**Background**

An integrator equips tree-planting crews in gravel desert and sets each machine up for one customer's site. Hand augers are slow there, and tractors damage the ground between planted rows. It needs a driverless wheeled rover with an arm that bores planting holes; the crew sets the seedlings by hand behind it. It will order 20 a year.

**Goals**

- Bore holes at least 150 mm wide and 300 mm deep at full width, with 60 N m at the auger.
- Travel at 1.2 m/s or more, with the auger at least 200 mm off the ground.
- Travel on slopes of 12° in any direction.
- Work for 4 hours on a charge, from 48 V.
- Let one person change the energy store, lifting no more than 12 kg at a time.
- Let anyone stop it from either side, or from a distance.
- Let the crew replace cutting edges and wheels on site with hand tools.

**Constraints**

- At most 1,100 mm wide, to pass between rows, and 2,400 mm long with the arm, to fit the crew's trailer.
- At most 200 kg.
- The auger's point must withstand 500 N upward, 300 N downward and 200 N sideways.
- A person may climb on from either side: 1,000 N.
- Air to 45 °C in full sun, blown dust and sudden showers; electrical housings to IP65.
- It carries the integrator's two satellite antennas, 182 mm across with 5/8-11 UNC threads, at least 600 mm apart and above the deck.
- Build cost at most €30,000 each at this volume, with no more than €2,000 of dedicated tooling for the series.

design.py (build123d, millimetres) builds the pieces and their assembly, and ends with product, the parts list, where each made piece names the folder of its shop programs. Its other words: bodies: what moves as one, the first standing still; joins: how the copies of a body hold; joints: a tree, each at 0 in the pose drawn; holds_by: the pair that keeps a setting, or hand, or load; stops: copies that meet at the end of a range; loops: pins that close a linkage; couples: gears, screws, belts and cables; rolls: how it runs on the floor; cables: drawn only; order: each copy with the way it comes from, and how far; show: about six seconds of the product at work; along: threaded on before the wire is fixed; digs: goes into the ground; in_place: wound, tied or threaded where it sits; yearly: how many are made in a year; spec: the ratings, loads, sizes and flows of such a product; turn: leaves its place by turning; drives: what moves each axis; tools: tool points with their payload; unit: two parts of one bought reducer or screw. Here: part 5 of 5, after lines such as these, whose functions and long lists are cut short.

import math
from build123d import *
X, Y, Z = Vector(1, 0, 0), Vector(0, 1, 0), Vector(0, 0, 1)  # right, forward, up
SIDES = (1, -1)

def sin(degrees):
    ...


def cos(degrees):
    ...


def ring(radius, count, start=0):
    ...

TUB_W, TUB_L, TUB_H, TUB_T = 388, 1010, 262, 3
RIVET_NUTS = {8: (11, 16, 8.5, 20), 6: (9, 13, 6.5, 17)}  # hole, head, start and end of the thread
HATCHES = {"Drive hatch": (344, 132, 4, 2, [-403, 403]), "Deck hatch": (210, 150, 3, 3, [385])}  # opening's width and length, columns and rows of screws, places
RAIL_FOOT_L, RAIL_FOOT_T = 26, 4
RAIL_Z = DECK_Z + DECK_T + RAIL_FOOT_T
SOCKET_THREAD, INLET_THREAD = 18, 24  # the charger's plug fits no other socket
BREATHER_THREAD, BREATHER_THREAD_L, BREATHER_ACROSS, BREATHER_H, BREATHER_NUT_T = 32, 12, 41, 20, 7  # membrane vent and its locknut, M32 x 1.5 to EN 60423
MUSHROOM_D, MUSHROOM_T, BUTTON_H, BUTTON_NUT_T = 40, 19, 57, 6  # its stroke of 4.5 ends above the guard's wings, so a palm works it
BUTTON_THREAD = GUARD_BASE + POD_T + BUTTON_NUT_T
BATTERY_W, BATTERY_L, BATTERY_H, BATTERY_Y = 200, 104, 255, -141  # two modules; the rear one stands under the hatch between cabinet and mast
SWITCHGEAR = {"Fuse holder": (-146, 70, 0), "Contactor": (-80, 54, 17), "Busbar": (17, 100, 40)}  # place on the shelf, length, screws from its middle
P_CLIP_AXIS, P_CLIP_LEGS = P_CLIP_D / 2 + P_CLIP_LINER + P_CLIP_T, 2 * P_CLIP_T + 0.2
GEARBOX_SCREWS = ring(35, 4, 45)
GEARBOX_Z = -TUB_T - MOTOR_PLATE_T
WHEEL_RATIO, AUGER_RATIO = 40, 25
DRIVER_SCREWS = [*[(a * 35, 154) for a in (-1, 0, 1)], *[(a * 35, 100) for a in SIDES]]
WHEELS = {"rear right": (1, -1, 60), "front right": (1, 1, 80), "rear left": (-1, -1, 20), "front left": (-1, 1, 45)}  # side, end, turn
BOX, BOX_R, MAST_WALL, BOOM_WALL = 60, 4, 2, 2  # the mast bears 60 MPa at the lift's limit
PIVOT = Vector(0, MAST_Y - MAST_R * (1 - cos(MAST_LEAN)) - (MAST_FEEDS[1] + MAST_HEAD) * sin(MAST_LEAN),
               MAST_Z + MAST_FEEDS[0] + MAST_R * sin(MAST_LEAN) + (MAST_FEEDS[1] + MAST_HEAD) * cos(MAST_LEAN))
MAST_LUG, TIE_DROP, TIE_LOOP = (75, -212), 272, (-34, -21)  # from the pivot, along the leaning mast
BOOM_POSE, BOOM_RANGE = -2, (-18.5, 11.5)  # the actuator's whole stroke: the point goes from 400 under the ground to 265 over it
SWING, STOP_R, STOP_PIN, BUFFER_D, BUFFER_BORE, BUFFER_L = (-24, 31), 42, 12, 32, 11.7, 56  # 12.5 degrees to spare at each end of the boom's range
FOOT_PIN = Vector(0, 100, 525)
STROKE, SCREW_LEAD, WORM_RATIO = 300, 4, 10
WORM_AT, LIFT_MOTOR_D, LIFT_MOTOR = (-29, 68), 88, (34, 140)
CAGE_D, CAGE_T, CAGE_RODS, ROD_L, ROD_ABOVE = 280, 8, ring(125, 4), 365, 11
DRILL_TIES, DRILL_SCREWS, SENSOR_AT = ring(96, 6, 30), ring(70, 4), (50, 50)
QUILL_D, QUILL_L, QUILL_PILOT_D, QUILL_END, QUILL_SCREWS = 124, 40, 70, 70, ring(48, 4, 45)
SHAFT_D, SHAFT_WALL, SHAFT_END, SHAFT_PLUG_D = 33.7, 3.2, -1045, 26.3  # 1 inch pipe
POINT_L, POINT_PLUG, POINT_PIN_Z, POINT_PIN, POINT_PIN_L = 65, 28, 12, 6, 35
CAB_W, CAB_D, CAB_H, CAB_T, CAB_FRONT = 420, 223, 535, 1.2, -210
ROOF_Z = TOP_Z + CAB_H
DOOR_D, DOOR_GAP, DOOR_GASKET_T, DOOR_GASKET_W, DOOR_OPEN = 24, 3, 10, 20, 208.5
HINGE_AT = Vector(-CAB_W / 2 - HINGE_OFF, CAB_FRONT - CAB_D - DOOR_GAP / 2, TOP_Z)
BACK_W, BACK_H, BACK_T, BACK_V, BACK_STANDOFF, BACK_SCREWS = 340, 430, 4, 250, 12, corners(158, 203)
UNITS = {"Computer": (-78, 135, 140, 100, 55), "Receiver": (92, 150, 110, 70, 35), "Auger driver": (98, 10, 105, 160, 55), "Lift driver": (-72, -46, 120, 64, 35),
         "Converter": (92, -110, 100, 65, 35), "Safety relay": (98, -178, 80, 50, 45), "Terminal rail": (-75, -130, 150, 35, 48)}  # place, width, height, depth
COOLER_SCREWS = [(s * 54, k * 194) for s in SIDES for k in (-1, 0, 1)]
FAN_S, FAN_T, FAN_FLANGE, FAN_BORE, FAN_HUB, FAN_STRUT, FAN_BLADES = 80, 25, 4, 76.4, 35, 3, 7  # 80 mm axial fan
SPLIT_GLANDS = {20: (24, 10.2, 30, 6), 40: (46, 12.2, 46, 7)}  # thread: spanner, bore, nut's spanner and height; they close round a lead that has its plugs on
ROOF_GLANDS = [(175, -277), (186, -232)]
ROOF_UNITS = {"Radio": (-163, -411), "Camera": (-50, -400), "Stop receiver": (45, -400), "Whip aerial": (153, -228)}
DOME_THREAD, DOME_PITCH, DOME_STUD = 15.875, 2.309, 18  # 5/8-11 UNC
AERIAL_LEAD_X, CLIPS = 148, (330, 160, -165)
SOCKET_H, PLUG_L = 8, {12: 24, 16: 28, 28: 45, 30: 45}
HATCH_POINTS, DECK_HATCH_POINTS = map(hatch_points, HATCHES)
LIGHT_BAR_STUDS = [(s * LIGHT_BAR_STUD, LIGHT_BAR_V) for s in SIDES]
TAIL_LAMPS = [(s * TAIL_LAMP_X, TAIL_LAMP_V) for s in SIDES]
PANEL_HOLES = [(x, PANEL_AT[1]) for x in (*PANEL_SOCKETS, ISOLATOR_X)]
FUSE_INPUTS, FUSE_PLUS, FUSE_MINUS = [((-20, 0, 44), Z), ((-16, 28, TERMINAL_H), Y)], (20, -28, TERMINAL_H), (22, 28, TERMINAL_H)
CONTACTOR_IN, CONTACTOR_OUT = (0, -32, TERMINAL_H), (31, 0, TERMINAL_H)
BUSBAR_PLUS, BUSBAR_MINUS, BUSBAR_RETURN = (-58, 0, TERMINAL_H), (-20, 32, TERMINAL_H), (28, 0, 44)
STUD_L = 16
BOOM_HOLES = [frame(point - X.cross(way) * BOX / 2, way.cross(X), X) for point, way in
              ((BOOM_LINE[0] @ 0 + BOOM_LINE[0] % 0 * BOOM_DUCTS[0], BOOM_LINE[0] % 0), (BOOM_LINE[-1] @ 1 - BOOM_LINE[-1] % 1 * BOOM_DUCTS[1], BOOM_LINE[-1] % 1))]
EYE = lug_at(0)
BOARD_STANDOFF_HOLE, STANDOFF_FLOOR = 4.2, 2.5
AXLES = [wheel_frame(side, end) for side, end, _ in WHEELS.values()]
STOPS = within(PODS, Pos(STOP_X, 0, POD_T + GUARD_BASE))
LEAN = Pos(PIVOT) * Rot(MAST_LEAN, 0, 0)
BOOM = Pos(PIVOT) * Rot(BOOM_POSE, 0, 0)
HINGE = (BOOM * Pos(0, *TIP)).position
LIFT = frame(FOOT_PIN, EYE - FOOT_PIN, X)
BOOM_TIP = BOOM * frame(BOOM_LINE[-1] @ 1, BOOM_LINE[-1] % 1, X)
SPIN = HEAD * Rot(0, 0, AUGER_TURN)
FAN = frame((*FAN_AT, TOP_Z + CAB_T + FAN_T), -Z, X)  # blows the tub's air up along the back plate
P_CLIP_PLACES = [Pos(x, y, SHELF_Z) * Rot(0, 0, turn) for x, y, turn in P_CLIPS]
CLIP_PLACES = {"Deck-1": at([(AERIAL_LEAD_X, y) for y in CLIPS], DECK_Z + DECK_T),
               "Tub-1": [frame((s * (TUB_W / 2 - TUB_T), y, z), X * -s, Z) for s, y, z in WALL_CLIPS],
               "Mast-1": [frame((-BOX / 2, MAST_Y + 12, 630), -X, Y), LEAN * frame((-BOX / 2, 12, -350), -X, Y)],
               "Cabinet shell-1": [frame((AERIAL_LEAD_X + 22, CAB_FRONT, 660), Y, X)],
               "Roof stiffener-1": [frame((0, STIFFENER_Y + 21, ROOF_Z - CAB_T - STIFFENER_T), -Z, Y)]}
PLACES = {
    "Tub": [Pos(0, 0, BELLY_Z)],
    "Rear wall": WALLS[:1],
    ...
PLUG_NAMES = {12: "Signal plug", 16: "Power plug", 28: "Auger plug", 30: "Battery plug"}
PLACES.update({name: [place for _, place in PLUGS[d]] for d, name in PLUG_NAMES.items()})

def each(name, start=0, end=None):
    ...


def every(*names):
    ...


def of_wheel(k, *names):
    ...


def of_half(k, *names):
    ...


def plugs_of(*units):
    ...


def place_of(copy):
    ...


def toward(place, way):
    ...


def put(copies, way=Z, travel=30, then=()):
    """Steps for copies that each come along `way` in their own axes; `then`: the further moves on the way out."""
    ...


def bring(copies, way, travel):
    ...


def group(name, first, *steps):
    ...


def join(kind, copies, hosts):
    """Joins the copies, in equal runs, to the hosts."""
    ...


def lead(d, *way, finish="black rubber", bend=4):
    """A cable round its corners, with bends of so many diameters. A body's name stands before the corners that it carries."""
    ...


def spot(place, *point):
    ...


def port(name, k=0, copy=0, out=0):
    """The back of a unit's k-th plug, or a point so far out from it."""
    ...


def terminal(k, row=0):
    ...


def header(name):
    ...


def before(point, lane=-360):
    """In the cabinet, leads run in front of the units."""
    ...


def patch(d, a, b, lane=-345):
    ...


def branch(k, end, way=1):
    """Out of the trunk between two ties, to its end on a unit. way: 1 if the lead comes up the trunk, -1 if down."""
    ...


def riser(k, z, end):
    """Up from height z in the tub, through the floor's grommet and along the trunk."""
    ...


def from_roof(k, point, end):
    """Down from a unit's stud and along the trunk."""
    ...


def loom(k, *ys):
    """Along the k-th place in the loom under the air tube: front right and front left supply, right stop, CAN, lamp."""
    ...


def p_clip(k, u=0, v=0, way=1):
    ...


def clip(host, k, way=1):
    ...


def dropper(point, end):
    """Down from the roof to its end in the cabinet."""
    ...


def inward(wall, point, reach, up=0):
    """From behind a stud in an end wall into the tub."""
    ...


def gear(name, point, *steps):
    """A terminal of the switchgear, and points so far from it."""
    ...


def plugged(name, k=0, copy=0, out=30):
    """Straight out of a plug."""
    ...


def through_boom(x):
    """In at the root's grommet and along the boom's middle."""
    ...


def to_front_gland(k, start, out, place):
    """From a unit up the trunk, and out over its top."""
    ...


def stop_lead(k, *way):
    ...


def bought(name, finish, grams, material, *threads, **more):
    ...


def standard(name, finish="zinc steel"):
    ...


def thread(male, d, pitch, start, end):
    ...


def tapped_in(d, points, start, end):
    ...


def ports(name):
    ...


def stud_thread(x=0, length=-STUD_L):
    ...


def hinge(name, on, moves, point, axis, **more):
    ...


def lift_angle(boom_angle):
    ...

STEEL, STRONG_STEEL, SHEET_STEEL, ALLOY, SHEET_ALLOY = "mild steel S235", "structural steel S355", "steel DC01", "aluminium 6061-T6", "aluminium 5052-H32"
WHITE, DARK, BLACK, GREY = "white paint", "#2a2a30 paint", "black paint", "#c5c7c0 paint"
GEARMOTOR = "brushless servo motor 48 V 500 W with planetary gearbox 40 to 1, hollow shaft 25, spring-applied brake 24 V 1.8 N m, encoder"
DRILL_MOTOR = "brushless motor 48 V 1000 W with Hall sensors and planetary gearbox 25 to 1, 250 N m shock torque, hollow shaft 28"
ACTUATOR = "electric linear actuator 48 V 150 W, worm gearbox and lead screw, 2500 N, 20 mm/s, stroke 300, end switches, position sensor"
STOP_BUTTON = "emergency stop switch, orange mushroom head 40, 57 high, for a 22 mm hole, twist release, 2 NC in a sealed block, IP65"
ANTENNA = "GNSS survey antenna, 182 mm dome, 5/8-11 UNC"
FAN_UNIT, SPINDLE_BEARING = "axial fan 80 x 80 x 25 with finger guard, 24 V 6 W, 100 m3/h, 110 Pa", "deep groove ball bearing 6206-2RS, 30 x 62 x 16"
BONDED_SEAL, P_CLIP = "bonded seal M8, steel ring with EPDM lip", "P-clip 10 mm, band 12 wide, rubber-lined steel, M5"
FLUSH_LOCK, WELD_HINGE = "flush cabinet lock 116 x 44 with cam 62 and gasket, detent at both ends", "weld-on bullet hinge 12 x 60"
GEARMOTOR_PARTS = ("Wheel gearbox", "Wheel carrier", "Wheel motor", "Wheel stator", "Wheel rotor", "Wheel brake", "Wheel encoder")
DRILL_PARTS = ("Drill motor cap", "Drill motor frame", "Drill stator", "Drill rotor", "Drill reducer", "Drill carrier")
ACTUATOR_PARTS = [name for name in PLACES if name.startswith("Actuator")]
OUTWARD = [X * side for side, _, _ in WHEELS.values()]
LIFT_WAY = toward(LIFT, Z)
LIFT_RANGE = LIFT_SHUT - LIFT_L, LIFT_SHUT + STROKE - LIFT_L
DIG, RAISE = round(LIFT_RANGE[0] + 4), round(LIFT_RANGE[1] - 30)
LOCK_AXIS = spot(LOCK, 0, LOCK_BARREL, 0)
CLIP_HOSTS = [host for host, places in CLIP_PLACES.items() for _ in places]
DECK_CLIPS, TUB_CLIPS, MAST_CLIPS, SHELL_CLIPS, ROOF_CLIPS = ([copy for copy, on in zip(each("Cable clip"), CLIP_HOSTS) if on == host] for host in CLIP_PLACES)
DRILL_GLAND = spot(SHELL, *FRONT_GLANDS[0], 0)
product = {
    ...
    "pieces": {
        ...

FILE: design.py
        "Wheel gearbox": bought(GEARMOTOR, "blackened steel", 950, "steel", *tapped_in(6, GEARBOX_SCREWS, GEARBOX_Z, GEARBOX_Z - 12)),
        "Wheel carrier": bought(GEARMOTOR, "bright steel", 480, "steel"),
        "Wheel motor": bought(GEARMOTOR, BLACK, 280, "aluminium", *ports("Wheel motor")),
        "Wheel stator": bought(GEARMOTOR, "copper", 700, "electrical steel and copper"),
        "Wheel rotor": bought(GEARMOTOR, "bright steel", 430, "steel and magnets"),
        "Wheel brake": bought(GEARMOTOR, "zinc steel", 480, "steel", *ports("Wheel brake")),
        "Wheel encoder": bought(GEARMOTOR, "black plastic", 50, "PBT-GF30"),
        "Wheel driver": bought("brushless servo driver 48 V, 15 A, 30 A peak, CAN, quick stop, safe torque off, 24 V brake output, IP65", BLACK, 450, "aluminium",
                               *tapped_in(5, DRIVER_SCREWS, -TUB_T, -TUB_T - 10), *ports("Wheel driver")),
        "Battery": bought("LiFePO4 battery module 48 V 15 Ah for parallel use, 50 A, 100 A for 10 s, with protection board, fuse and thermistor; charges to 55 C, discharges to 65 C",
                          "#24405e paint", 9000, "aluminium", *ports("Battery")),
        "Fuse holder": bought("battery fuse box 58 V with two inputs, 100 A slow main fuse, and a charging input with 15 A fuse and blocking diode", "black plastic", 200, "PA6-GF30 V0",
                              *ports("Fuse holder")),
        "Contactor": bought("sealed contactor 200 A, coil 24 V, mirror contact, with precharge relay, 10 ohm resistor and a 10 A fused tap on its supply side", "black plastic", 420,
                            "PBT-GF30 V0", *ports("Contactor")),
        "Busbar": bought("two-pole busbar box 200 A with six fused outlets: four of 25 A, one of 50 A, one of 10 A", "#b02820 plastic", 400, "PA6-GF30 V0", *ports("Busbar")),
        "Isolator": bought("key isolator switch 200 A, M16", "black plastic", 150, "PA6-GF30 V0", stud_thread(length=STUD_L)),
        **{name: bought(f"keyed circular panel socket, coupling M{d} x 1, {contacts}, IP67", "nickel", grams, "zinc", stud_thread(), thread(True, d, 1, (0, 0, 3), (0, 0, 12)))
           for name, d, contacts, grams in (("Panel socket", SOCKET_THREAD, "4 data contacts", 22), ("Charging inlet", INLET_THREAD, "2 touch-proof female contacts, 58 V 16 A", 35))},
        **{name: bought(f"screw cap M{d} x 1 with gasket, for a panel socket, IP67", "nickel", grams, "zinc", thread(False, d, 1, (0, 0, 4), (0, 0, 12)))
           for name, d, grams in (("Socket cap", SOCKET_THREAD, 10), ("Inlet cap", INLET_THREAD, 15))},
        "Reset button": bought("flush push button M16, 1 NO, 24 V, IP67", "nickel", 22, "zinc", stud_thread()),
        "Light bar": bought("LED light bar 24 V 6 W, IP67", "#9a9ea0 plastic", 140, "PC", *[stud_thread(x) for x, _ in LIGHT_BAR_STUDS]),
        "Tail lamp": bought("LED tail lamp 24 V 1 W, IP67", "#7a1420 plastic", 40, "PC", stud_thread()),
        "Stop button": bought(STOP_BUTTON, "#e8501e plastic", 28, "PA6", thread(True, 22, 1.5, (0, 0, 0), (0, 0, -BUTTON_THREAD))),
        "Stop button nut": bought(STOP_BUTTON, "grey plastic", 4, "PA6", thread(False, 22, 1.5, (0, 0, BUTTON_NUT_T), (0, 0, 0))),
        "Stop contacts": bought(STOP_BUTTON, "grey plastic", 28, "PA6"),
        "Actuator gearbox": bought(ACTUATOR, "#26262a paint", 900, "aluminium A380", *ports("Actuator gearbox")),
        "Actuator tube": bought(ACTUATOR, "#e4e4e6 paint", 750, "aluminium"),
        "Actuator motor": bought(ACTUATOR, "#26262a paint", 900, "steel and ferrite"),
        "Actuator cap": bought(ACTUATOR, "#a8aaa8 paint", 160, "aluminium A380"),
        "Actuator armature": bought(ACTUATOR, "copper", 750, "steel and copper"),
        "Actuator screw": bought(ACTUATOR, "bright steel", 700, "steel"),
        "Actuator rod": bought(ACTUATOR, "chrome", 700, "stainless steel 304"),
        "Drill motor cap": bought(DRILL_MOTOR, BLACK, 900, "aluminium A380", *tapped_in(8, DRILL_SCREWS, 0, -15), *ports("Drill motor cap")),
        "Drill motor frame": bought(DRILL_MOTOR, "aluminium", 1200, "aluminium"),
        "Drill stator": bought(DRILL_MOTOR, "copper", 3300, "electrical steel and copper"),
        "Drill rotor": bought(DRILL_MOTOR, "bright steel", 2000, "steel and magnets"),
        "Drill reducer": bought(DRILL_MOTOR, BLACK, 1800, "aluminium A380 and steel", *tapped_in(8, QUILL_SCREWS, 0, 16)),
        "Drill carrier": bought(DRILL_MOTOR, "bright steel", 1300, "steel"),
        "Computer": bought("fanless computer 24 V 25 W with inertial sensor and RS-232, for air to 70 C", BLACK, 1100, "aluminium", *ports("Computer")),
        "Receiver": bought("dual-antenna RTK satellite receiver 3 W", "#30507a paint", 280, "aluminium", *ports("Receiver")),
        "Auger driver": bought("brushless motor driver 48 V, 30 A, 60 A peak, four quadrants, CAN, quick stop, safe torque off, 4-20 mA limit input, for air to 70 C", "aluminium", 1000,
                               "aluminium", *ports("Auger driver")),
        "Lift driver": bought("servo driver for brushed motors 48 V, 5 A, 10 A peak, speed control, a current limit each way, CAN, quick stop, safe torque off, for air to 70 C", "aluminium", 280,
                              "aluminium", *ports("Lift driver")),
        "Fan frame": bought(FAN_UNIT, "black plastic", 44, "PBT-GF30"),
        "Fan rotor": bought(FAN_UNIT, "dark grey plastic", 30, "PBT-GF30"),
        "Converter": bought("DC-DC converter 48 V to 24 V, 120 W, for air to 70 C", "aluminium", 300, "aluminium", *ports("Converter")),
        "Safety relay": bought("two-channel safety relay 24 V 3 W, monitored manual reset, contactor feedback, 1 instant and 2 contacts delayed by 1 s, for air to 70 C", "#e0c020 plastic",
                               220, "PA6 V0", *ports("Safety relay")),
        "Heat exchanger": bought("closed-loop air-to-air heat exchanger 20 W/K with two fans, 24 V 18 W, IP65", GREY, 3200, "aluminium", *tapped_in(5, COOLER_SCREWS, 0, 12),
                                 *ports("Heat exchanger")),
        "Load pin": bought("load-measuring clevis pin 12, 5 kN, with amplifier, 4-20 mA, IP67", "stainless steel", 130, "stainless steel 420", *ports("Load pin")),
        "Terminal rail": bought("35 mm rail with twelve fused two-pole terminals", "grey plastic", 300, "PA6 V0"),
        "Radio": bought("correction radio modem 24 V 4 W, IP67", "black plastic", 350, "ASA", stud_thread()),
        "Camera": bought("rear camera 24 V 3 W, IP67", "black plastic", 250, "ASA", stud_thread()),
        "Stop receiver": bought("radio stop receiver 24 V 2 W, IP67", "black plastic", 250, "ASA", stud_thread()),
        "Whip aerial": bought("whip aerial 420 mm, M16 stud", BLACK, 70, "stainless steel 304", stud_thread()),
        "Antenna base": bought(ANTENNA, "#23252e paint", 380, "aluminium", thread(False, DOME_THREAD, DOME_PITCH, (0, 0, 0), (0, 0, DOME_STUD + 3)), *ports("Antenna base")),
        "Antenna radome": bought(ANTENNA, "#70768c plastic", 90, "ASA"),
        "Lock": bought(FLUSH_LOCK, "#b4b8c0 paint", 130, "zinc"),
        "Lock cam": bought(FLUSH_LOCK, "#3a4450 paint", 70, "zinc"),
        "Hinge pin": bought(WELD_HINGE, GREY, 32, STEEL),
        "Hinge barrel": bought(WELD_HINGE, GREY, 18, STEEL),
        **{PLUG_NAMES[d]: bought(f"keyed circular plug M{d}, up to {amperes} A, IP67", "black plastic", d * 2, "PA6", thread(True, d, 1, (0, 0, 0), (0, 0, 1 - SOCKET_H)))
           for d, amperes in ((12, 16), (16, 30), (28, 70), (30, 70))},
        "Axle seal": bought("rotary shaft seal 32 x 52 x 7, type AS, nbr", "black rubber", 20, "rubber NBR"),
        "Spindle seal": bought("rotary shaft seal 30 x 47 x 7, type AS, nbr", "black rubber", 16, "rubber NBR"),
        "Bore circlip": bought("bore circlip DIN 472 52 x 2, groove 55 x 2.15", "blackened spring steel", 9, "spring steel", flexible=True),
        "Spindle inner ring": bought(SPINDLE_BEARING, "bright steel", 65, "bearing steel 100Cr6"),
        "Spindle outer ring": bought(SPINDLE_BEARING, "bright steel", 135, "bearing steel 100Cr6"),  # with its balls and seals
        "Pivot circlip": bought("shaft circlip DIN 471 16 x 1, groove 15.2 x 1.1", "blackened spring steel", 0.8, "spring steel", flexible=True),
        "Eye circlip": bought("shaft circlip DIN 471 12 x 1, groove 11.5 x 1.1", "blackened spring steel", 0.5, "spring steel", flexible=True),
        "Stub key": bought("parallel key DIN6885 A 8 x 7 x 40, steel C45", "bright steel", 17, "steel C45"),
        "Hub key": bought("parallel key DIN6885 A 8 x 7 x 28, steel C45", "bright steel", 12, "steel C45"),
        "Bush": bought("flanged composite bush 16 x 18 x 12, flange 24", "tin-plated steel", 6, "mild steel strip with sintered bronze and PTFE lining"),
        **{name: bought(f"closed-end blind rivet nut M{d}, flat head with seal, sheet 0.5-3, steel", "zinc steel", grams, "zinc steel",
                        *tapped_in(d, [(0, 0)], -RIVET_NUTS[d][2], -RIVET_NUTS[d][3]), set=True) for name, d, grams in (("Rivet nut", 8, 10), ("Cover nut", 6, 6))},
        "Plate standoff": bought("self-clinching standoff M6 x 12, blind, steel", "zinc steel", 4, "zinc steel", *tapped_in(6, [(0, 0)], BACK_STANDOFF, STANDOFF_FLOOR)),
        "Point pin": bought(f"slotted spring pin ISO 8752 {POINT_PIN} x {POINT_PIN_L}, heavy duty", "oiled spring steel", 4.6, "spring steel"),
        "Stop pin": bought("hardened dowel pin 12 m6 x 70, steel, ISO 8734", "bright steel", 62, "hardened steel"),
        "Stop buffer": bought("polyurethane buffer sleeve 32 x 56, push fit on a 12 mm pin, 90 Shore A", "black rubber", 46, "TPU"),
        "Cable clip": bought("self-adhesive cable clip, cable 5", "black plastic", 1, "PA6"),
        "Tube plug": bought("ribbed plug for square tube 20 x 1.5", "black plastic", 2, "LDPE"),
        "Boom plug": bought("ribbed plug for square tube 60 x 2", "black plastic", 16, "LDPE"),
        "Cable tie": bought("cable tie 4.8 x 430", "black plastic", 3, "PA6", flexible=True),
        "Trunk tie": bought("cable tie 4.8 x 160", "black plastic", 1, "PA6", flexible=True),
        "Loom tie": bought("cable tie 4.8 x 370 with a spacer, for a loom beside a tube", "black plastic", 4, "PA6", flexible=True),
        "P-clip band": bought(P_CLIP, "zinc steel", 5.4, "zinc steel"),
        "P-clip liner": bought(P_CLIP, "black rubber", 1.1, "rubber", flexible=True),
        "Loom grommet": bought("split rubber grommet 28 x 16, 3 mm panel", "black rubber", 4, "rubber", flexible=True),
        "Trunk grommet": bought("split rubber grommet 36 x 22, 1.2 mm panel", "black rubber", 5, "rubber", flexible=True),
        "Boom grommet": bought("split rubber grommet 36 x 21, 2 mm panel", "black rubber", 6, "rubber", flexible=True),
        "Tip grommet": bought("split rubber grommet 20 x 5, 2 mm panel", "black rubber", 2.5, "rubber", flexible=True),
        "Cabinet washer": bought(BONDED_SEAL, "zinc steel", 1.4, "mild steel S235"),
        "Washer lip": bought(BONDED_SEAL, "black rubber", 0.1, "rubber EPDM", flexible=True),
        **{name: bought(f"split cable gland M{d} x 1.5 with an insert for cables of {cables} mm, IP66", "black plastic", grams, "PA6",
                        thread(True, d, 1.5, (0, 0, 0), (0, 0, -SPLIT_GLANDS[d][3] - 4)))
           for name, d, cables, grams in (("Split gland", 20, "4.5 to 8", 12), ("Drill gland", 40, "10 to 13", 45))},
        **{name: bought(f"split locknut M{d} x 1.5 for a cable gland", "black plastic", grams, "PA6", thread(False, d, 1.5, (0, 0, 0), (0, 0, SPLIT_GLANDS[d][3])))
           for name, d, grams in (("Split gland nut", 20, 3), ("Drill gland nut", 40, 6))},
        "Pressure vent": bought("screw-in membrane vent M32 x 1.5 with gasket, 16 l/min at 12 mbar, IP67", "black plastic", 24, "PC",
                                thread(True, BREATHER_THREAD, 1.5, (0, 0, 0), (0, 0, -BREATHER_THREAD_L))),
        "Vent nut": bought("locknut M32 x 1.5, polyamide", "black plastic", 5, "PA6", thread(False, BREATHER_THREAD, 1.5, (0, 0, 0), (0, 0, BREATHER_NUT_T))),
        "Post ring": standard("ORING 10x2", "black rubber"),
        "Gland": standard("GLAND M16", "black plastic"),  # its insert closes on leads of 4.5 to 10 and is drawn open
        "Bearing inner ring": standard("BEARING 6205", "bright steel"),  # 2RS; balls and seals are drawn with the outer ring
        "Bearing outer ring": standard("BEARING 6205", "bright steel"),
        "Bumper nut": standard("CLINCH M6"),
        "Bumper screw": standard("ISO7380 M6x12", "blackened steel"),
        "Panel nut": standard("ISO4035 M16x1.5"),
        "Pod nut": standard("CLINCH M5"),
        "Pod screw": standard("ISO7380 M5x16"),
        "Rung screw": standard("ISO7380 M6x20"),
        "Post screw": standard("ISO7380 M5x16"),
        "Step screw": standard("ISO7380 M5x16"),
        "Cover screw": standard("ISO7380 M6x20"),
        "Lid screw": standard("ISO7380 M6x12"),
        "Lid washer": standard("ISO7089 M6"),
        "Pod gland nut": standard("ISO4035 M16x1.5"),
        "Tapping screw": standard("TAPPING 4.2x13"),
        "Rail screw": standard("ISO10642 M8x45"),
        "Housing screw": standard("ISO4762 M8x30"),
        "Gearbox screw": standard("ISO10642 M6x20"),
        "Driver screw": standard("ISO7380 M5x10"),
        "Hub nut": standard("ISO7040 M16"),  # tightened to 100 N m
        "Wheel screw": standard("ISO7380 M10x16"),
        "Centre screw": standard("ISO7380 M5x30"),
        "Base screw": standard("ISO4762 M8x30"),
        "Mast screw": standard("ISO4762 M10x20"),
        "Flag screw": standard("ISO7380 M5x10"),
        "Draw screw": standard("ISO4762 M4x45"),
        "Hanger screw": standard("ISO10642 M8x25"),
        "Drill screw": standard("ISO4762 M8x20", "blackened steel"),
        "Cross screw": standard("ISO4762 M8x60", "blackened steel"),
        "Cage rod": standard("ROD M10x365", "blackened steel"),
        "Cage nut": standard("ISO4032 M10", "blackened steel"),
        "Shear bolt": standard("ISO4017 M5x50", "blackened steel"),  # in the stock class 8.8 it yields at 165 N m and shears at 205
        "Shear nut": standard("ISO7040 M5", "blackened steel"),
        "Cutter screw": standard("ISO7380 M6x12", "blackened steel"),
        "Cabinet screw": standard("ISO4762 M8x20"),
        "Plate screw": standard("ISO7380 M6x12"),
        "Unit screw": standard("ISO7380 M4x8"),
        "Board standoff": standard("STANDOFF M3x12"),
        "Board screw": standard("ISO7380 M3x6"),
        "Fan screw": standard("TAPPING 4.2x38"),
        "Exchanger screw": standard("ISO7380 M5x10"),
        "Lacing screw": standard("ISO7380 M4x8"),
        "Cabinet nut": standard("ISO4035 M16x1.5"),
        "Rear post screw": standard("ISO7380 M8x20"),
        "Lock nut": standard("CLINCH M4"),
        "Lock screw": standard("ISO7380 M4x8"),
    },
    "bodies": {
        "chassis": ["Tub-1"],
        **{f"{name} wheel": of_wheel(k, "Wheel carrier", "Axle", "Bearing inner ring", "Seal sleeve", "Stub key", "Hub key", "Hub", "Hub washer", "Hub nut",
                                     "Rim", "Tyre", "Wheel screw", "Wheel centre", "Centre screw") for k, name in enumerate(WHEELS)},
        **{f"{name} rotor": of_wheel(k, "Wheel rotor") for k, name in enumerate(WHEELS)},
        "boom": every("Boom", "Root plate", "Tip plate", "Boom web", "Boom plug", "Tip plug", "Tip grommet", "Boom grommet", "Pivot pin", "Pivot circlip", "Stop pin", "Stop buffer")
        + each("Lug", 2) + each("Eye pin") + each("Eye circlip", 1) + of_half(1, "Eye spacer"),
        "actuator": every("Actuator gearbox", "Actuator tube", "Actuator motor", "Actuator cap") + plugs_of("Actuator gearbox"),
        "actuator rod": ["Actuator rod-1"],
        "actuator screw": ["Actuator screw-1"],
        "actuator armature": ["Actuator armature-1"],
        "head": every("Hanger", "Damper spring", "Damper pad", "Tapped pad", "Draw screw", "Hanger screw", "Cage plate", "Drill screw", "Drill motor cap", "Drill motor frame",
                      "Drill stator", "Drill reducer", "Spindle housing", "Spindle seal", "Spindle outer ring", "Spindle spacer", "Cage cross", "Cross screw", "Cage rod", "Cage nut")
        + each("Bush", 2) + plugs_of("Drill motor cap"),
        "auger": every("Drill carrier", "Spindle", "Spindle inner ring", "Auger socket", "Shear bolt", "Shear nut", "Auger shaft", "Flight",
                       "Cutter seat", "Cutter", "Cutter screw", "Pilot point", "Point pin") + each("Stub key", -1),
        "auger rotor": ["Drill rotor-1"],
        "door": every("Door", "Door gasket", "Hinge barrel", "Lock", "Lock nut", "Lock screw"),
        "lock cam": ["Lock cam-1"],
        "fan": ["Fan rotor-1"],
    },
    # Screws without a locknut take threadlocker. Axle flanges and pads, the panel plate, and all screws and clinch nuts through the tub's walls or the door
    # are set in sealant; lamps, sockets, vent and roof units come with their own flat gaskets. None of these is drawn
    "joins": [
        # MIG fillet welds in the steel frames; TIG on the tub, the pods and the cabinet, run tight and ground flush where a gasket crosses
        # The folded corners of pods and door are welded shut; all outside corner seams are dressed round before the coat
        *join("weld", every("Rear wall", "Front wall", "Bulkhead", "Battery wall", "Battery tray"), ["Tub-1"]),
        *join("weld", each("Bumper arm"), each("Bumper foot")),
        *join("weld", each("Bumper arm")[::2], each("Bumper bar")),
        *join("weld", each("Bumper arm")[1::2], each("Bumper wing")),
        *join("weld", each("Bumper post"), each("Bumper bar")),
        *join("weld", each("Bumper post"), each("Bumper wing")),
        *join("weld", each("Pod floor"), each("Pod")),
        *join("weld", every("Mast foot", "Gusset", "Mast cheek", "Mast cap") + each("Lug", 0, 2), ["Mast-1"]),
        *join("weld", each("Gusset"), ["Mast foot-1"]),
        *join("weld", each("Mast cheek"), ["Mast cap-1"]),
        *join("weld", each("Mast cheek"), ["Pivot sleeve-1"]),
        *join("weld", every("Root plate", "Tip plate", "Boom web") + each("Lug", 2), ["Boom-1"]),
        *join("weld", every("Auger socket", "Flight", "Cutter seat"), ["Auger shaft-1"]),
        *join("weld", each("Flight", 2), each("Flight", 0, -2)),
        *join("weld", each("Cutter seat"), each("Flight", 0, 2)),
        *join("weld", every("Cabinet floor", "Cabinet roof", "Roof stiffener", "Keeper", "Hinge pin"), ["Cabinet shell-1"]),
        *join("weld", each("Roof stiffener"), ["Cabinet roof-1"]),
        *join("weld", each("Hinge barrel"), ["Door-1"]),
        *join("stake", each("Rivet nut"), ["Tub-1"]),
        *join("stake", each("Cover nut", 0, len(HATCH_POINTS)), ["Tub-1"]),
        *join("stake", each("Cover nut", len(HATCH_POINTS), -len(DECK_HATCH_POINTS)), every("Front wall", "Rear wall")),
        *join("stake", each("Cover nut", -len(DECK_HATCH_POINTS)), ["Deck-1"]),
        *join("press", each("Tip plate") + ["Stop buffer-1"], ["Stop pin-1"]),
        ["Point pin-1", "Pilot point-1", "press"],
        *join("press", each("Bumper nut"), every("Rear wall", "Front wall")),
        *join("press", each("Pod nut"), each("Pod")),
        *join("press", each("Lock nut"), ["Door-1"]),
        *join("press", each("Plate standoff"), ["Cabinet shell-1"]),  # as with all clinch parts, the sheet flows into a groove that is not drawn
        *join("press", each("Board standoff"), ["Back plate-1"]),
        *join("press", each("Tube plug")[::3], each("Bumper bar")),
        *join("press", each("Tube plug")[1::3], each("Bumper wing")),
        *join("press", each("Tube plug")[2::3], each("Bumper wing")),
        *join("press", each("Bearing inner ring"), each("Axle")),
        *join("press", each("Spindle inner ring"), ["Spindle-1"]),
        *join("press", every("Axle seal", "Spindle seal"), every("Axle housing", "Spindle housing")),
        *join("press", each("Bush"), every("Pivot sleeve", "Hanger")),
        *join("glue", ["Deck-1", "Duct gasket-1"], ["Duct sleeve-1"]),
        *join("snap", each("Boom grommet"), ["Boom-1"]),
        ["Tip grommet-1", "Tip plug-1", "snap"],
        ["Loom grommet-1", "Battery wall-1", "snap"],
        ["Trunk grommet-1", "Cabinet floor-1", "snap"],
        *join("glue", ["Battery pad-1", "Air tube-1"], ["Battery wall-1"]),
        ["Fan hood-1", "Air tube-1", "glue"],
        ["Battery coaming-1", "Deck-1", "glue"],
        *join("glue", every("Battery gasket", "Lid pad", "Lid washer"), ["Battery hatch-1"]),
        *join("glue", every("Drive gasket", "Deck hatch gasket"), every(*HATCHES)),
        ["Exchanger gasket-1", "Heat exchanger-1", "glue"],
        ["Entry cover-1", "Cabinet roof-1", "glue"],
        *join("glue", each("Cable clip"), CLIP_HOSTS),
        ["Boom plug-1", "Boom-1", "press"],
        ["Tip plug-1", "Boom-1", "glue"],
        ["Door gasket-1", "Door-1", "glue"],
        ["Cable tie-1", "Mast-1", "tie"],
        *join("tie", each("Loom tie"), ["Air tube-1"]),
        *join("tie", each("Trunk tie"), ["Lacing bar-1"]),
    ],

    "joints": [
        *[hinge(f"{name} {part}", "chassis", f"{name} {part}", axle.position, -X) for part in ("wheel", "rotor") for name, axle in zip(WHEELS, AXLES)],
        hinge("boom", "chassis", "boom", PIVOT, X, range=BOOM_RANGE),
        hinge("actuator foot", "chassis", "actuator", FOOT_PIN, X, range=[lift_angle(angle) - lift_angle(0) for angle in BOOM_RANGE]),
        {"name": "lift", "type": "slide", "on": "actuator", "moves": "actuator rod", "at": EYE, "axis": LIFT_WAY, "range": LIFT_RANGE,
         "holds_by": ["Actuator rod-1", "Actuator tube-1"]},  # the lead screw locks itself
        hinge("lift screw", "actuator", "actuator screw", FOOT_PIN, LIFT_WAY),
        hinge("lift armature", "actuator", "actuator armature", spot(LIFT, 0, *WORM_AT), X),
        hinge("head", "boom", "head", HINGE, X, range=SWING, holds_by="load"),  # hangs within 2 degrees of plumb by its weight; the pads damp its swing
        hinge("auger", "head", "auger", HINGE, -Z),
        hinge("auger rotor", "head", "auger rotor", HINGE, -Z),
        hinge("door", "chassis", "door", HINGE_AT, -Z, range=(0, DOOR_OPEN), after={"lock": 90}, holds_by=["Lock cam-1", "Keeper-1"], lifts_off=True),
        hinge("lock", "door", "lock cam", LOCK_AXIS, -Y, range=(0, 90), holds_by=["Lock cam-1", "Lock-1"]),
        hinge("fan", "chassis", "fan", FAN.position, Z),
    ],
    "stops": [{"joint": "head", "at": angle, "between": ["Hanger-1", "Stop buffer-1"]} for angle in SWING]
    + [{"joint": "lift", "at": end, "between": ["Actuator rod-1", "Actuator tube-1"]} for end in LIFT_RANGE]
    + [{"joint": "door", "at": DOOR_OPEN, "between": ["Door-1", "Heat exchanger-1"]}],
    "loops": [{"between": ["actuator rod", "boom"], "at": EYE, "axis": X}],
    "couples": [
        *[{"follows": f"{name} rotor", "drive": f"{name} wheel", "ratio": WHEEL_RATIO, "between": of_wheel(k, "Wheel rotor", "Wheel carrier"), "unit": True} for k,
          name in enumerate(WHEELS)],
        {"follows": "auger rotor", "drive": "auger", "ratio": AUGER_RATIO, "between": ["Drill rotor-1", "Drill carrier-1"], "unit": True},
        {"follows": "lift screw", "drive": "lift", "ratio": -360 / SCREW_LEAD, "between": ["Actuator screw-1", "Actuator rod-1"], "unit": True},
        {"follows": "lift armature", "drive": "lift screw", "ratio": WORM_RATIO, "between": ["Actuator armature-1", "Actuator screw-1"], "unit": True},
    ],
    # Slopes: the front brakes alone hold 686 N, so it stands on 24 degrees even with the rear wheels unloaded. That is 0.41 g; with the boom right up it would pitch at 0.44.
    #   It would tip nose-down at 24 degrees, or 20 with soil on the flights, and is rated for 15 nose-down and 25 nose-up or sideways. The computer's inertial sensor stops it there
    #   and holds it to 0.5 m/s downhill; the soil is spun off before it travels. The front drivers limit their braking and reversing torque to 65 N m, 0.37 g.
    # Feed: the lift driver limits the actuator to 1300 N outward and 300 N inward: 250 N of pull and 400 N of thrust at the point, where the rear wheels would lift at 430
    #   and the front ones at 545. Flights that catch a root pull harder, and the self-locking lift passes that on. So the load pin feeds the auger driver's limit input:
    #   at 1400 N in the actuator, 300 N of pull, it stops the auger in 0.15 s and backs it out. A pitch of 1 degree does the same through the computer, and stops the feed.
    # Travel interlock: while the lift's position sensor shows the point less than 100 over the ground, or gives no signal, the computer blocks travel and turning.
    #   The wheels then only creep straight, in step with the boom and by 100 at most, to keep the hinge over the hole.
    "drives": [
        *[{"joint": f"{name} wheel", "by": of_wheel(k, "Wheel stator", "Wheel rotor"), "rated": 50, "peak": 100, "speed": 420, "brake": True} for k,
          name in enumerate(WHEELS)],
        {"joint": "lift", "by": ["Actuator motor-1", "Actuator armature-1"], "rated": 2500, "peak": 3000, "speed": 20, "brake": True},  # worm and screw hold it, with no brake
        {"joint": "auger", "by": ["Drill stator-1", "Drill rotor-1"], "rated": 60, "peak": 120, "speed": 720, "brake": False},
    ],
    "tools": [{"on": "Pilot point-1", "at": spot(SPIN, 0, 0, SHAFT_END - POINT_L), "payload_kg": 5}],  # soil on the flights
    "rolls": {"along": Y, "wheels": [[f"{name} wheel", tyre] for name, tyre in zip(WHEELS, each("Tyre"))]},
    "digs": every("Pilot point", "Point pin", "Cutter", "Cutter screw", "Cutter seat", "Flight", "Auger shaft"),
    # Rails:
    #   48 V drives, 95 A, 190 A peak: each battery module by its own plug and two 10 mm2 cores to the fuse box; then in 16 mm2 leads 100 A fuse, isolator, contactor, busbar; from there
    #     15 A (30 peak) to each wheel driver, 30 A (60 peak) to the auger driver and 5 A (10 peak) to the lift driver. They charge through 10 ohm before the contactor closes.
    #   48 V control, 10 A tap on the contactor's supply side: terminals, converter; back by a lead of its own to the busbar's minus.
    #   48 V charging, 10 A: the charging inlet to the fuse box, whose diode and fuse keep the lead and the inlet dead. The two data sockets go to the computer.
    #   24 V, 5 A from the converter, 4 A drawn: terminals, then computer, control board, radio stop, fan and heat exchanger. The computer's ports feed receiver, radio and camera.
    #   5 V, 0.5 A on the control board: microcontroller, CAN and RS-232 to the computer.
    # Each wheel motor, its brake and its encoder: its own driver, by a motor lead and a feedback lead.
    # Auger motor and Hall sensors: auger driver, by two leads through the boom. Load pin: auger driver, by a lead down the mast.
    # Actuator motor, end switches and position sensor: lift driver, by one lead down the mast.
    # Battery modules' charge and temperature: through their plugs and the fuse box to the computer.
    # One CAN line with ground, quick stop and enable runs from the board, which ends it with 120 ohm, through the lift, auger and wheel drivers to an end plug in the last.
    # Stop buttons and radio stop, in series in two channels: the safety relay. Its instant contact makes all six drivers brake, the auger in 0.3 s; a second later its delayed
    #   contacts drop their safe torque off, the brakes and the contactor. It stays off until the reset button is pressed and let go with the contactor's mirror contact shut.
    # Lamps: the board's lamp output. Domes: receiver. Whip aerial: radio.
    # Heat: the fan draws the tub's air from its front through the air tube, so that the cooled air sinks through the well and sweeps motors, drivers and battery on its way there.
    #   Skin and heat exchanger pass 33 W/K. At 45 C in the sun that is 51 C inside standing, 53 at mean duty and 58 in the tub on sand; from 55 C in the battery the computer slows it.
    # Leads are tied to the lacing bar and the air tube, or lie in clips; where they pass a sheet's edge they have a grommet.
    "cables": [
        lead(12, *gear("Fuse holder", FUSE_INPUTS[0][0], Z * 48), *plugged("Battery", out=66)[::-1]),
        lead(12, *gear("Fuse holder", FUSE_INPUTS[1][0], Y * 40), (-145, -115, 335), *plugged("Battery", 0, 1, 52)[::-1]),
        lead(8, *gear("Fuse holder", FUSE_PLUS, Y * -22), *[spot(PLACES["Isolator"][0], -11, 0, z) for z in (-94, -44)], finish="red rubber"),
        lead(8, *[spot(PLACES["Isolator"][0], 11, 0, z) for z in (-44, -74)], *gear("Contactor", CONTACTOR_IN, Y * -30)[::-1], finish="red rubber"),
        lead(8, *gear("Contactor", CONTACTOR_OUT), *gear("Busbar", BUSBAR_PLUS), finish="red rubber"),
        lead(8, *gear("Fuse holder", FUSE_MINUS, Y * 30), *gear("Busbar", BUSBAR_MINUS, Y * 26)[::-1]),
        lead(6, *inward(0, PANEL_HOLES[0], 80), *plugged("Fuse holder")[::-1]),
        *[lead(7, *plugged("Wheel driver", 0, k, 32), port("Wheel motor", 0, k), finish="orange rubber") for k in range(len(WHEELS))],
        *[lead(5, *plugged("Wheel driver", 1, k, 52), *plugged("Wheel brake", 0, k, 36)[::-1]) for k in range(len(WHEELS))],
        *[lead(7, *plugged("Busbar", outlet, out=out), *way, *plugged("Wheel driver", 2, k, reach)[::-1], finish="red rubber") for k, (outlet, out, way, reach) in enumerate([
            (1, 40, [], 10),
            (2, 29.4, [*loom(0, 205), *p_clip(1, 1.5), (70, 350, 355)], 55),
            (0, 28, [(-25, -330, 385), (-35, -400, 335)], 45),
            (3, 36.6, [*loom(1, 235), p_clip(2, -1.7)[0], spot(P_CLIP_PLACES[3], -1.7, 40, P_CLIP_AXIS), (-72, 300, 318)], 43)])],
        lead(4, *plugged("Wheel driver", 3, 2, 60), *riser(7, 385, port("Auger driver", 4))),
        *[lead(4, *plugged("Wheel driver", a, k, 50), (0, end * 452, 300), *plugged("Wheel driver", b, k + end * -2, 50)[::-1]) for a, b, k, end in ((3, 4, 0, -1), (3, 4, 3, 1))],
        lead(4, *plugged("Wheel driver", 4, 0, 16), (103, -312, 312), *p_clip(0, 2.4, 1.6), *loom(3, -230, 215), (115, 238, 307), p_clip(2, 3.2)[0], spot(P_CLIP_PLACES[3], 3.2, 30, P_CLIP_AXIS),
             *plugged("Wheel driver", 4, 3, 29)[::-1]),
        lead(11, port("Busbar", 4), *riser(12, port("Busbar", 4).Z, port("Auger driver", 0)), finish="red rubber"),
        lead(5, *plugged("Busbar", 5), *riser(4, 405, port("Lift driver", 1)), finish="red rubber"),
        lead(5, *plugged("Contactor", 1, out=20), *riser(6, 412, terminal(11, -1)), finish="red rubber"),
        lead(5, *gear("Busbar", BUSBAR_RETURN, Z * 34), *riser(2, 390, terminal(10, -1))),
        lead(5, *plugged("Contactor", out=20), (-20, -340, 400), *riser(8, 400, header("contactor"))),
        lead(4, *plugged("Fuse holder", 1), *riser(5, 396, port("Computer", 6))),
        stop_lead(0, *loom(2, -30, -230), *p_clip(0, 0, -2.4, -1), (95, -322, 335), (50, -345, 350), *riser(0, 375, header("right stop"))),
        stop_lead(1, (-162, -108, 345), *[spot(place, 0, s * -28, RAIL_FOOT_T) for place, s in zip(CLIP_PLACES["Tub-1"], SIDES)], (-120, -312, 385), *riser(10, 380, header("left stop"))),
        *[lead(4, *inward(0, PANEL_HOLES[k + 1], 50), *riser(place, z, end)) for k, (place, z, end) in
          enumerate([(9, 416, port("Computer", 2)), (3, 420, port("Computer", 3)), (11, 410, port("Safety relay", 2))])],
        lead(3, *inward(0, LIGHT_BAR_STUDS[1], 14, 2), (-20, -440, 416), *riser(1, 416, header("lamps"))),
        *[lead(3, *inward(0, bar, 14, -2), *inward(0, lamp, 18)[::-1]) for bar, lamp in zip(LIGHT_BAR_STUDS, TAIL_LAMPS)],
        lead(3, *inward(0, LIGHT_BAR_STUDS[0], 14, 2), *clip("Tub-1", 2), (180, -308, 392), (165, -314, 320), *p_clip(0, -2, 1.4), *loom(4, -230, 205), *p_clip(1, -3.5), (135, 310, 385),
             *clip("Tub-1", 3), *inward(1, LIGHT_BAR_STUDS[1], 14)[::-1]),
        patch(5, terminal(11, 1), port("Converter", 0), -335),
        patch(5, port("Converter", 1), terminal(6, 1), -320),
        patch(4, terminal(0, 1), header("supply"), -320),
        patch(4, terminal(1, 1), port("Computer", 0), -335),
        lead(4, *plugged("Heat exchanger", out=22), before(port("Heat exchanger", out=22), -330), before(terminal(3, 1), -330), terminal(3, 1)),
        lead(3, spot(FAN, 0, -FAN_S / 2, 1.5), spot(FAN, 0, -FAN_S / 2 - 14, 1.5), (-20, -314, FAN.position.Z), before(terminal(8, -1), -314), terminal(8, -1)),
        *[lead(5, *branch(place, port("Safety relay", k), -1)[::-1], *branch(place, header(name) - X * 10)[:2], before(header(name), -290), header(name))
          for k, (place, name) in enumerate([(2, "relay inputs"), (6, "relay outputs")])],
        patch(4, header("serial"), port("Computer", 1), -332),
        patch(4, header("can"), port("Lift driver", 2), -320),
        patch(4, port("Lift driver", 3), port("Auger driver", 3), -335),
        patch(4, port("Receiver", 0), port("Computer", 7), -335),
        lead(4, (*ROOF_UNITS["Radio"], ROOF_Z - STUD_L), *dropper(ROOF_UNITS["Radio"], port("Computer", 4))),
        lead(4, (*ROOF_UNITS["Camera"], ROOF_Z - STUD_L), *dropper(ROOF_UNITS["Camera"], port("Computer", 5))),
        lead(4, *from_roof(8, (ROOF_UNITS["Stop receiver"][0] - 1.5, ROOF_UNITS["Stop receiver"][1]), header("radio stop"))),
        lead(3, *from_roof(11, (ROOF_UNITS["Stop receiver"][0] + 2.2, ROOF_UNITS["Stop receiver"][1]), terminal(2, 1))),
        lead(3, *[(*ROOF_UNITS["Whip aerial"], ROOF_Z - drop) for drop in (STUD_L, 45)], *clip("Roof stiffener-1", 0, -1),
             *[(ROOF_UNITS["Radio"][0] + 2.5, ROOF_UNITS["Radio"][1], ROOF_Z - drop) for drop in (45, STUD_L)]),
        lead(5, port("Antenna base"), (*ROOF_GLANDS[0], port("Antenna base").Z), *dropper(ROOF_GLANDS[0], port("Receiver", 1)), bend=5),
        lead(5, port("Antenna base", 0, 1), port("Antenna base", 0, 1, 22), *[(AERIAL_LEAD_X, *p) for p in ((385, RAIL_Z), (CAB_FRONT + 7, RAIL_Z), (CAB_FRONT + 7, 520))],
             *clip("Cabinet shell-1", 0, -1), (195, CAB_FRONT + 5, 800), (212, -172, 900), (212, -170, 975), (205, -184, 1034), (*ROOF_GLANDS[1], 1034), *dropper(ROOF_GLANDS[1], port("Receiver", 2))),
        lead(7, *to_front_gland(2, port("Lift driver", 0), 85, 12), spot(LEAN, TIE_LOOP[0], -85, -200), spot(LEAN, *TIE_LOOP, -205), spot(LEAN, *TIE_LOOP, -380), (-36, -14, 720),
             (-75, 0, 640),
             "actuator", port("Actuator gearbox", out=45) - Y * 70, port("Actuator gearbox", out=45), port("Actuator gearbox")),
        lead(5, *to_front_gland(3, port("Auger driver", 5), 70, 2), spot(LEAN, -55, 12, -270), *clip("Mast-1", 1), *clip("Mast-1", 0), (-110, 60, 560), *plugged("Load pin", out=28)[::-1]),
        lead(12, *plugged("Auger driver", 1, out=62), before(DRILL_GLAND, -396), DRILL_GLAND + Y * 95, (46, -25, 1040), (30, 22, 1095), *through_boom(3),
             spot(BOOM * BOOM_HOLES[1], 3, 0, -BOX / 2 - 6), spot(BOOM * BOOM_HOLES[1], 3, 0, 56),
             "head", port("Drill motor cap", out=62) + Z * 90, port("Drill motor cap", out=62), port("Drill motor cap")),
        lead(5, *to_front_gland(1, port("Auger driver", 2), 75, 0), (-10, -120, 1000), (-42, -70, 1075), (-42, -10, 1105), *through_boom(-6),
             spot(BOOM_TIP, -9, 0, -110), spot(BOOM_TIP, 0, 0, -40), spot(BOOM_TIP, 0, 0, 32),
             "head", HINGE + Vector(35, 104, 52), port("Drill motor cap", 1, out=55), port("Drill motor cap", 1)),
    ],
    "order": [
        {"put": ["Tub-1"]},
        *put("Battery tray", travel=270), bring(["Battery wall-1"], Y, 570),
        *[bring(of_half(k, "Bulkhead"), Y * -s, 380) for k, s in enumerate(SIDES)],
        bring(["Rear wall-1"], -Y, 80), bring(["Front wall-1"], Y, 80),
        *put("Rivet nut"), *put(each("Cover nut", 0, -len(DECK_HATCH_POINTS))), *put("Bumper nut", travel=10),
        *put("Panel plate"), *put(every("Charging inlet", "Panel socket", "Reset button")), *put(every("Inlet cap", "Socket cap"), travel=15), *put("Isolator", -Z, 40),
        *put("Light bar"), *put("Tail lamp"), *put(each("Panel nut", 0, 1), travel=35),
        *[step for copy in each("Panel nut", 1) for at in [place_of(copy).position] for step in put([copy], travel=14, then=[Vector(0, -at.Y / 10, 0), Vector(-at.X / 2, 0, 0), Z * 90])],
        *[step for k in range(len(WHEELS)) for step in (
            group(f"shaft {k + 1}", of_wheel(k, "Axle"), bring(of_wheel(k, "Bearing inner ring", "Bearing outer ring")[::2], -OUTWARD[k], 140),
                  *put(of_wheel(k, "Bearing spacer"), travel=180),
                  bring(of_wheel(k, "Bearing inner ring", "Bearing outer ring")[1::2], OUTWARD[k], 100), *put(of_wheel(k, "Stub key"))),
            group(f"axle {k + 1}", of_wheel(k, "Axle housing"), bring([f"@shaft {k + 1}"], OUTWARD[k], 240), *put(of_wheel(k, "Bore circlip"), travel=85),
                  *put(of_wheel(k, "Axle seal"), -Z, 80), *put(of_wheel(k, "Seal sleeve"), travel=85), *put(of_wheel(k, "Hub key")),
                  bring(of_wheel(k, "Axle pad"), -OUTWARD[k], 75)),
            group(f"gearmotor {k + 1}", of_wheel(k, *GEARMOTOR_PARTS), *put(of_wheel(k, "Motor plate"), travel=15), *put(of_wheel(k, "Gearbox screw"))),
            {"put": [f"@gearmotor {k + 1}"], "path": [Y * math.copysign(18, AXLES[k].position.Y), OUTWARD[k] * -20, Z * -125]},
            bring([f"@axle {k + 1}"], OUTWARD[k], 75), *put(of_wheel(k, "Housing screw")))],
        *put("Gland"), *put("Pod gland nut", travel=45, then=[Y * -30, Z * 130]),
        *put("Pressure vent"), *put("Vent nut", travel=60, then=[Z * 140]),
        *[step for k, s in enumerate(SIDES) for step in (
            group(f"bumper {k + 1}", of_half(k, "Bumper bar"), *put(of_half(k, "Bumper post")), *put(of_half(k, "Bumper wing"), Y), *put(of_half(k, "Bumper arm"), -Z),
                  *put(of_half(k, "Bumper foot"), -Z), *put(of_half(k, "Tube plug"))),
            bring([f"@bumper {k + 1}"], Y * -s, 60),
            group(f"step {k + 1}", of_half(k, "Step cheek")[:1], *put(of_half(k, "Step rung"), X), *put(of_half(k, "Step cheek")[1:]), *put(of_half(k, "Rung screw")),
                  *put(of_half(k, "Step post")), *put(of_half(k, "Post screw"))),
            group(f"pod {k + 1}", of_half(k, "Pod"), *put(of_half(k, "Pod nut"), travel=10), *put(of_half(k, "Pod floor"), -X, 240), *put(of_half(k, "Stop guard")),
                  *put(of_half(k, "Stop button")),
                  *[{"put": of_half(k, name), "path": [toward(STOPS[k], Z * -drop), X * -s * 230]} for name, drop in (("Stop button nut", 12), ("Stop contacts", 6))]),
            bring([f"@pod {k + 1}"], X * s, 60), bring([f"@step {k + 1}"], X * s, 270))],
        *put("Bumper screw"), {"put": of_half(0, "Step rib"), "path": [X * -60, Z * 260]}, {"put": of_half(1, "Step rib"), "path": [X * 60, Z * 260]},
        *put("Step screw", travel=60, then=[Z * 260]), *put("Pod screw", travel=60, then=[Y * -30, Z * 80]),
        *put(TUB_CLIPS, travel=60, then=[Z * 80]), {"put": ["Fuse holder-1"], "path": [Z * 20, X * 40, Z * 120]}, *put(every("Contactor", "Busbar"), travel=140),
        *[step for pair in zip(each("P-clip band"), each("P-clip liner")) for step in put(pair, travel=140)], *put("Tapping screw"),
        *[step for copy in plugs_of(*SWITCHGEAR) for step in put([copy], travel=14, then=[Z * 130])],
        *put("Loom grommet", travel=60, then=[Z * 130]), *put("Battery pad", -Z, 10, [Y * -30, Z * 50]),
        {"put": ["Air tube-1"], "path": [Y * 275, X * -40, Z * 110]},
        *[{"put": of_wheel(k, "Wheel driver"), "path": [OUTWARD[k] * -45, Z * 140]} for k in range(len(WHEELS))], *put("Driver screw"),
        *put(plugs_of("Wheel motor", "Wheel brake"), travel=12), *[step for copy in plugs_of("Wheel driver") for step in put([copy], travel=14, then=[Z * 130])],
        {"put": ["Fan hood-1"], "path": [Y * -16, X * -20, Z * 110]}, {"put": each("Loom tie"), "in_place": "tied"},
        *[step for k in range(2) for step in (group(f"hatch {k + 1}", of_half(k, "Drive hatch"), *put(of_half(k, "Drive gasket"))), bring([f"@hatch {k + 1}"], -Z, 30))],
        *put(each("Cover screw", 0, len(HATCH_POINTS))),
        *put("Hub", travel=70), *put("Hub washer"), *put("Hub nut"),
        *[bring(of_wheel(k, "Rim", "Tyre"), OUTWARD[k], 200) for k in range(len(WHEELS))],
        *put("Wheel screw"), *put("Wheel centre", travel=50), *put("Centre screw", travel=40),
        *put("Deck gasket"), *put("Deck", travel=50), *put(each("Cover nut", -len(DECK_HATCH_POINTS))),
        group("deck hatch", ["Deck hatch-1"], *put("Deck hatch gasket", -Z)), bring(["@deck hatch"], Z, 30),
        *put(each("Cover screw", len(HATCH_POINTS))), *put("Duct sleeve"), *put("Duct gasket"), *put("Battery coaming"), *put(DECK_CLIPS),
        *put("Rail foot"), *put("Rail"), *put("Rail screw", travel=50),
        *put("Base plate"), *put("Base screw", travel=35),
        group("mast", ["Mast foot-1"], *put("Mast"), *put(each("Mast cheek"), Y, 40), *put("Mast cap", travel=110), *put("Pivot sleeve", travel=65),
              *[bring([copy], X * s, 20) for pair in (each("Gusset"), each("Lug", 0, 2)) for copy, s in zip(pair, SIDES)], *put(each("Bush", 0, 2))),
        bring(["@mast"], Z, 40), *put("Mast screw"), *put(MAST_CLIPS),
        group("boom", ["Boom-1"], bring((every("Root plate", "Tip plate") + each("Lug", 2))[::2], X, 20),
              bring((every("Root plate", "Tip plate") + each("Lug", 2))[1::2], -X, 20), *put("Boom web", travel=40),
              *put("Boom plug"), *put("Tip plug"), *put("Tip grommet"), *put("Boom grommet"),
              bring(["Stop buffer-1"], -Z, 100), *put("Stop pin", travel=80)),
        bring(["@boom"], Z, 80), *put(["Pivot pin-1"], -Z, 85), *put(["Pivot circlip-1"], travel=10),
        bring(every(*ACTUATOR_PARTS), (0, cos(20), -sin(20)), 70), bring(each("Eye spacer", 0, 2), (0, cos(20), -sin(20)), 60), bring(each("Eye spacer", 2), -Z, 40),
        *put(every("Eye pin", "Load pin"), -Z, 85), *put("Flag screw"), *put("Eye circlip", travel=10),
        group("spindle", ["Spindle-1"], bring(of_half(1, "Spindle inner ring", "Spindle outer ring"), -Z, 90), *put("Spindle spacer", travel=95),
              bring(of_half(0, "Spindle inner ring", "Spindle outer ring"), Z, 70), *put(["Stub key-5"])),
        group("quill", ["Spindle housing-1"], *put("Spindle seal", travel=75), bring(["@spindle"], Z, 135)),
        group("cage top", ["Cage plate-1"], *put("Hanger"), *put("Hanger screw"), *put(each("Bush", 2)), *put("Damper spring", travel=50),
              *put(every("Damper pad", "Tapped pad")), *put("Draw screw", travel=60)),
        group("head", every(*DRILL_PARTS), bring(["@quill"], -Z, 55), *put("Cage cross", -Z, 95), *put("Cross screw", travel=65), bring(["@cage top"], Z, 20),
              *put("Drill screw"),
              *[bring(each("Cage nut", k, 8)[::4], (*point, 0), 30) for k, point in enumerate(ring(1, 4))], *put("Cage rod", travel=ROD_L),
              *put(each("Cage nut", 8, 12), travel=15), *put(each("Cage nut", 12), travel=70)),
        bring(["@head"], -Z, 90), *put(["Pivot pin-2"], -Z, 85), *put(["Pivot circlip-2"], travel=10),
        *put(plugs_of("Actuator gearbox", "Drill motor cap", "Load pin"), travel=12),
        group("cabinet", ["Cabinet shell-1"], *put("Cabinet floor", -Z), *put("Roof stiffener"), *put("Cabinet roof"), *put("Keeper", -Z, 20, [X * -50, Y * -90]), *put("Hinge pin", -X, 20),
              *put("Plate standoff", -Z, 20), *put("Entry cover"), *put("Trunk grommet", -Z), *put(SHELL_CLIPS), *put(ROOF_CLIPS, travel=50, then=[Y * -90])),
        bring(["@cabinet"], Z, 40),
        *[step for pair in zip(each("Cabinet washer"), each("Washer lip")) for step in put(pair, travel=45, then=[X * -place_of(pair[0]).position.X / 6, Y * -230])],
        *[step for k, s in enumerate(SIDES) for step in put(of_half(k, "Cabinet screw"), travel=45, then=[X * -s * 30, Y * -230])],
        {"put": every("Fan frame", "Fan rotor"), "path": [Z * 30, Y * -140]}, *put("Fan screw", travel=60, then=[Y * -140]),
        group("cooler", ["Heat exchanger-1"], *put("Exchanger gasket", -Z)), bring(["@cooler"], -X, 40), *put("Exchanger screw", travel=50, then=[Y * -240]),
        *put(plugs_of("Heat exchanger"), travel=30, then=[Y * -200]),
        *put(every("Split gland", "Drill gland", *ROOF_UNITS)),
        *[step for copy in each("Split gland nut", 0, 2) + each("Cabinet nut") for step in put([copy], travel=60, then=[X * -place_of(copy).position.X / 7, Y * -240])],
        *put(each("Split gland nut", 2) + ["Drill gland nut-1"], travel=60, then=[Z * -20, Y * -190]),
        *put("Post ring"), *put("Rear post"), *put("Rear post screw", travel=50, then=[Y * -70]), *put("Front post"),
        *[bring(of_half(k, "Antenna base", "Antenna radome"), Z, 40) for k in range(2)],
        group("back plate", ["Back plate-1"], *put("Board standoff", -Z, 20), *put("Control board"), *put("Board screw"), *put(every(*UNITS)), *put("Unit screw"),
              *put("Lacing bar", -Z, 70), *put("Lacing screw")),
        {"put": ["@back plate"], "path": [Y * -90, X * -16, Y * -170]}, *put("Plate screw"), *put(plugs_of(*UNITS, "Antenna base"), travel=12),
        {"put": each("Trunk tie"), "in_place": "tied"},
        group("door", ["Door-1"], *put("Hinge barrel", -X, 20), *put("Lock nut", travel=10), *put("Door gasket", -Z)),
        {"put": ["@door"], "turn": {"at": HINGE_AT, "axis": -Z, "angle": 120}, "from": Z, "travel": 30},
        {"put": ["Lock-1", "Lock cam-1"], "turn": {"at": LOCK_AXIS, "axis": -Y, "angle": 90}, "from": -Y, "travel": 45}, *put("Lock screw"),
        {"put": ["Cable tie-1"], "in_place": "tied"},
        group("auger", ["Auger shaft-1"], *put("Auger socket"), *[step for copy in each("Flight") for step in put([copy], Y, 40)], *put("Cutter seat", X, 30),
              *put("Cutter", -Z, 10), *put("Cutter screw", travel=15), *put("Pilot point", -Z, 35), *put("Point pin", travel=40)),
        bring(["@auger"], -Z, 60), *put("Shear bolt", travel=60), *put("Shear nut", travel=15),
        *[step for k in (1, 0) for step in (group(f"module {k + 1}", of_half(k, "Battery"), *put(of_half(k, "Battery plug"), travel=12)),
                                            {"put": [f"@module {k + 1}"], "path": [*[Y * -BATTERY_L] * k, Z * 320, X * -330]})],
        group("lid", ["Battery hatch-1"], *put(every("Battery gasket", "Lid pad", "Lid washer"), -Z)), {"put": ["@lid"], "path": [Z * 80, X * -360]}, *put("Lid screw"),
    ],
    "show": [
        {"move": {"lift": RAISE, "head": -8}, "seconds": 1},
        {"move": {"roll": 600}, "seconds": 1.5},
        {"move": {"lift": 0, "head": 0, "auger": 360}, "seconds": 1},
        {"move": {"lift": DIG, "head": 18, "auger": 1440, "roll": 695}, "seconds": 2, "steady": True},  # it creeps forward as the boom draws the head back
        {"move": {"lift": RAISE, "head": -8, "auger": 2160, "roll": 600}, "seconds": 1.5, "steady": True},
    ],
    "spec": {"grams": 150000, "volts": 48, "ip": 65, "run_hours": 4, "mates": [["Rear post-1", "5/8-11"], ["Front post-1", "5/8-11"]],
             # Thrust until the front wheels unload, the pull out of the hole, a push from the side, the auger's torque, and a person on a step
             "loads": [*[{"on": "Pilot point-1", "newtons": newtons, "way": way} for newtons, way in ((500, Z), (300, -Z), (200, X))], {"joint": "auger", "newton_metres": 60},
                       {"on": "Step rung-2", "newtons": 1000, "way": -Z}]},
}
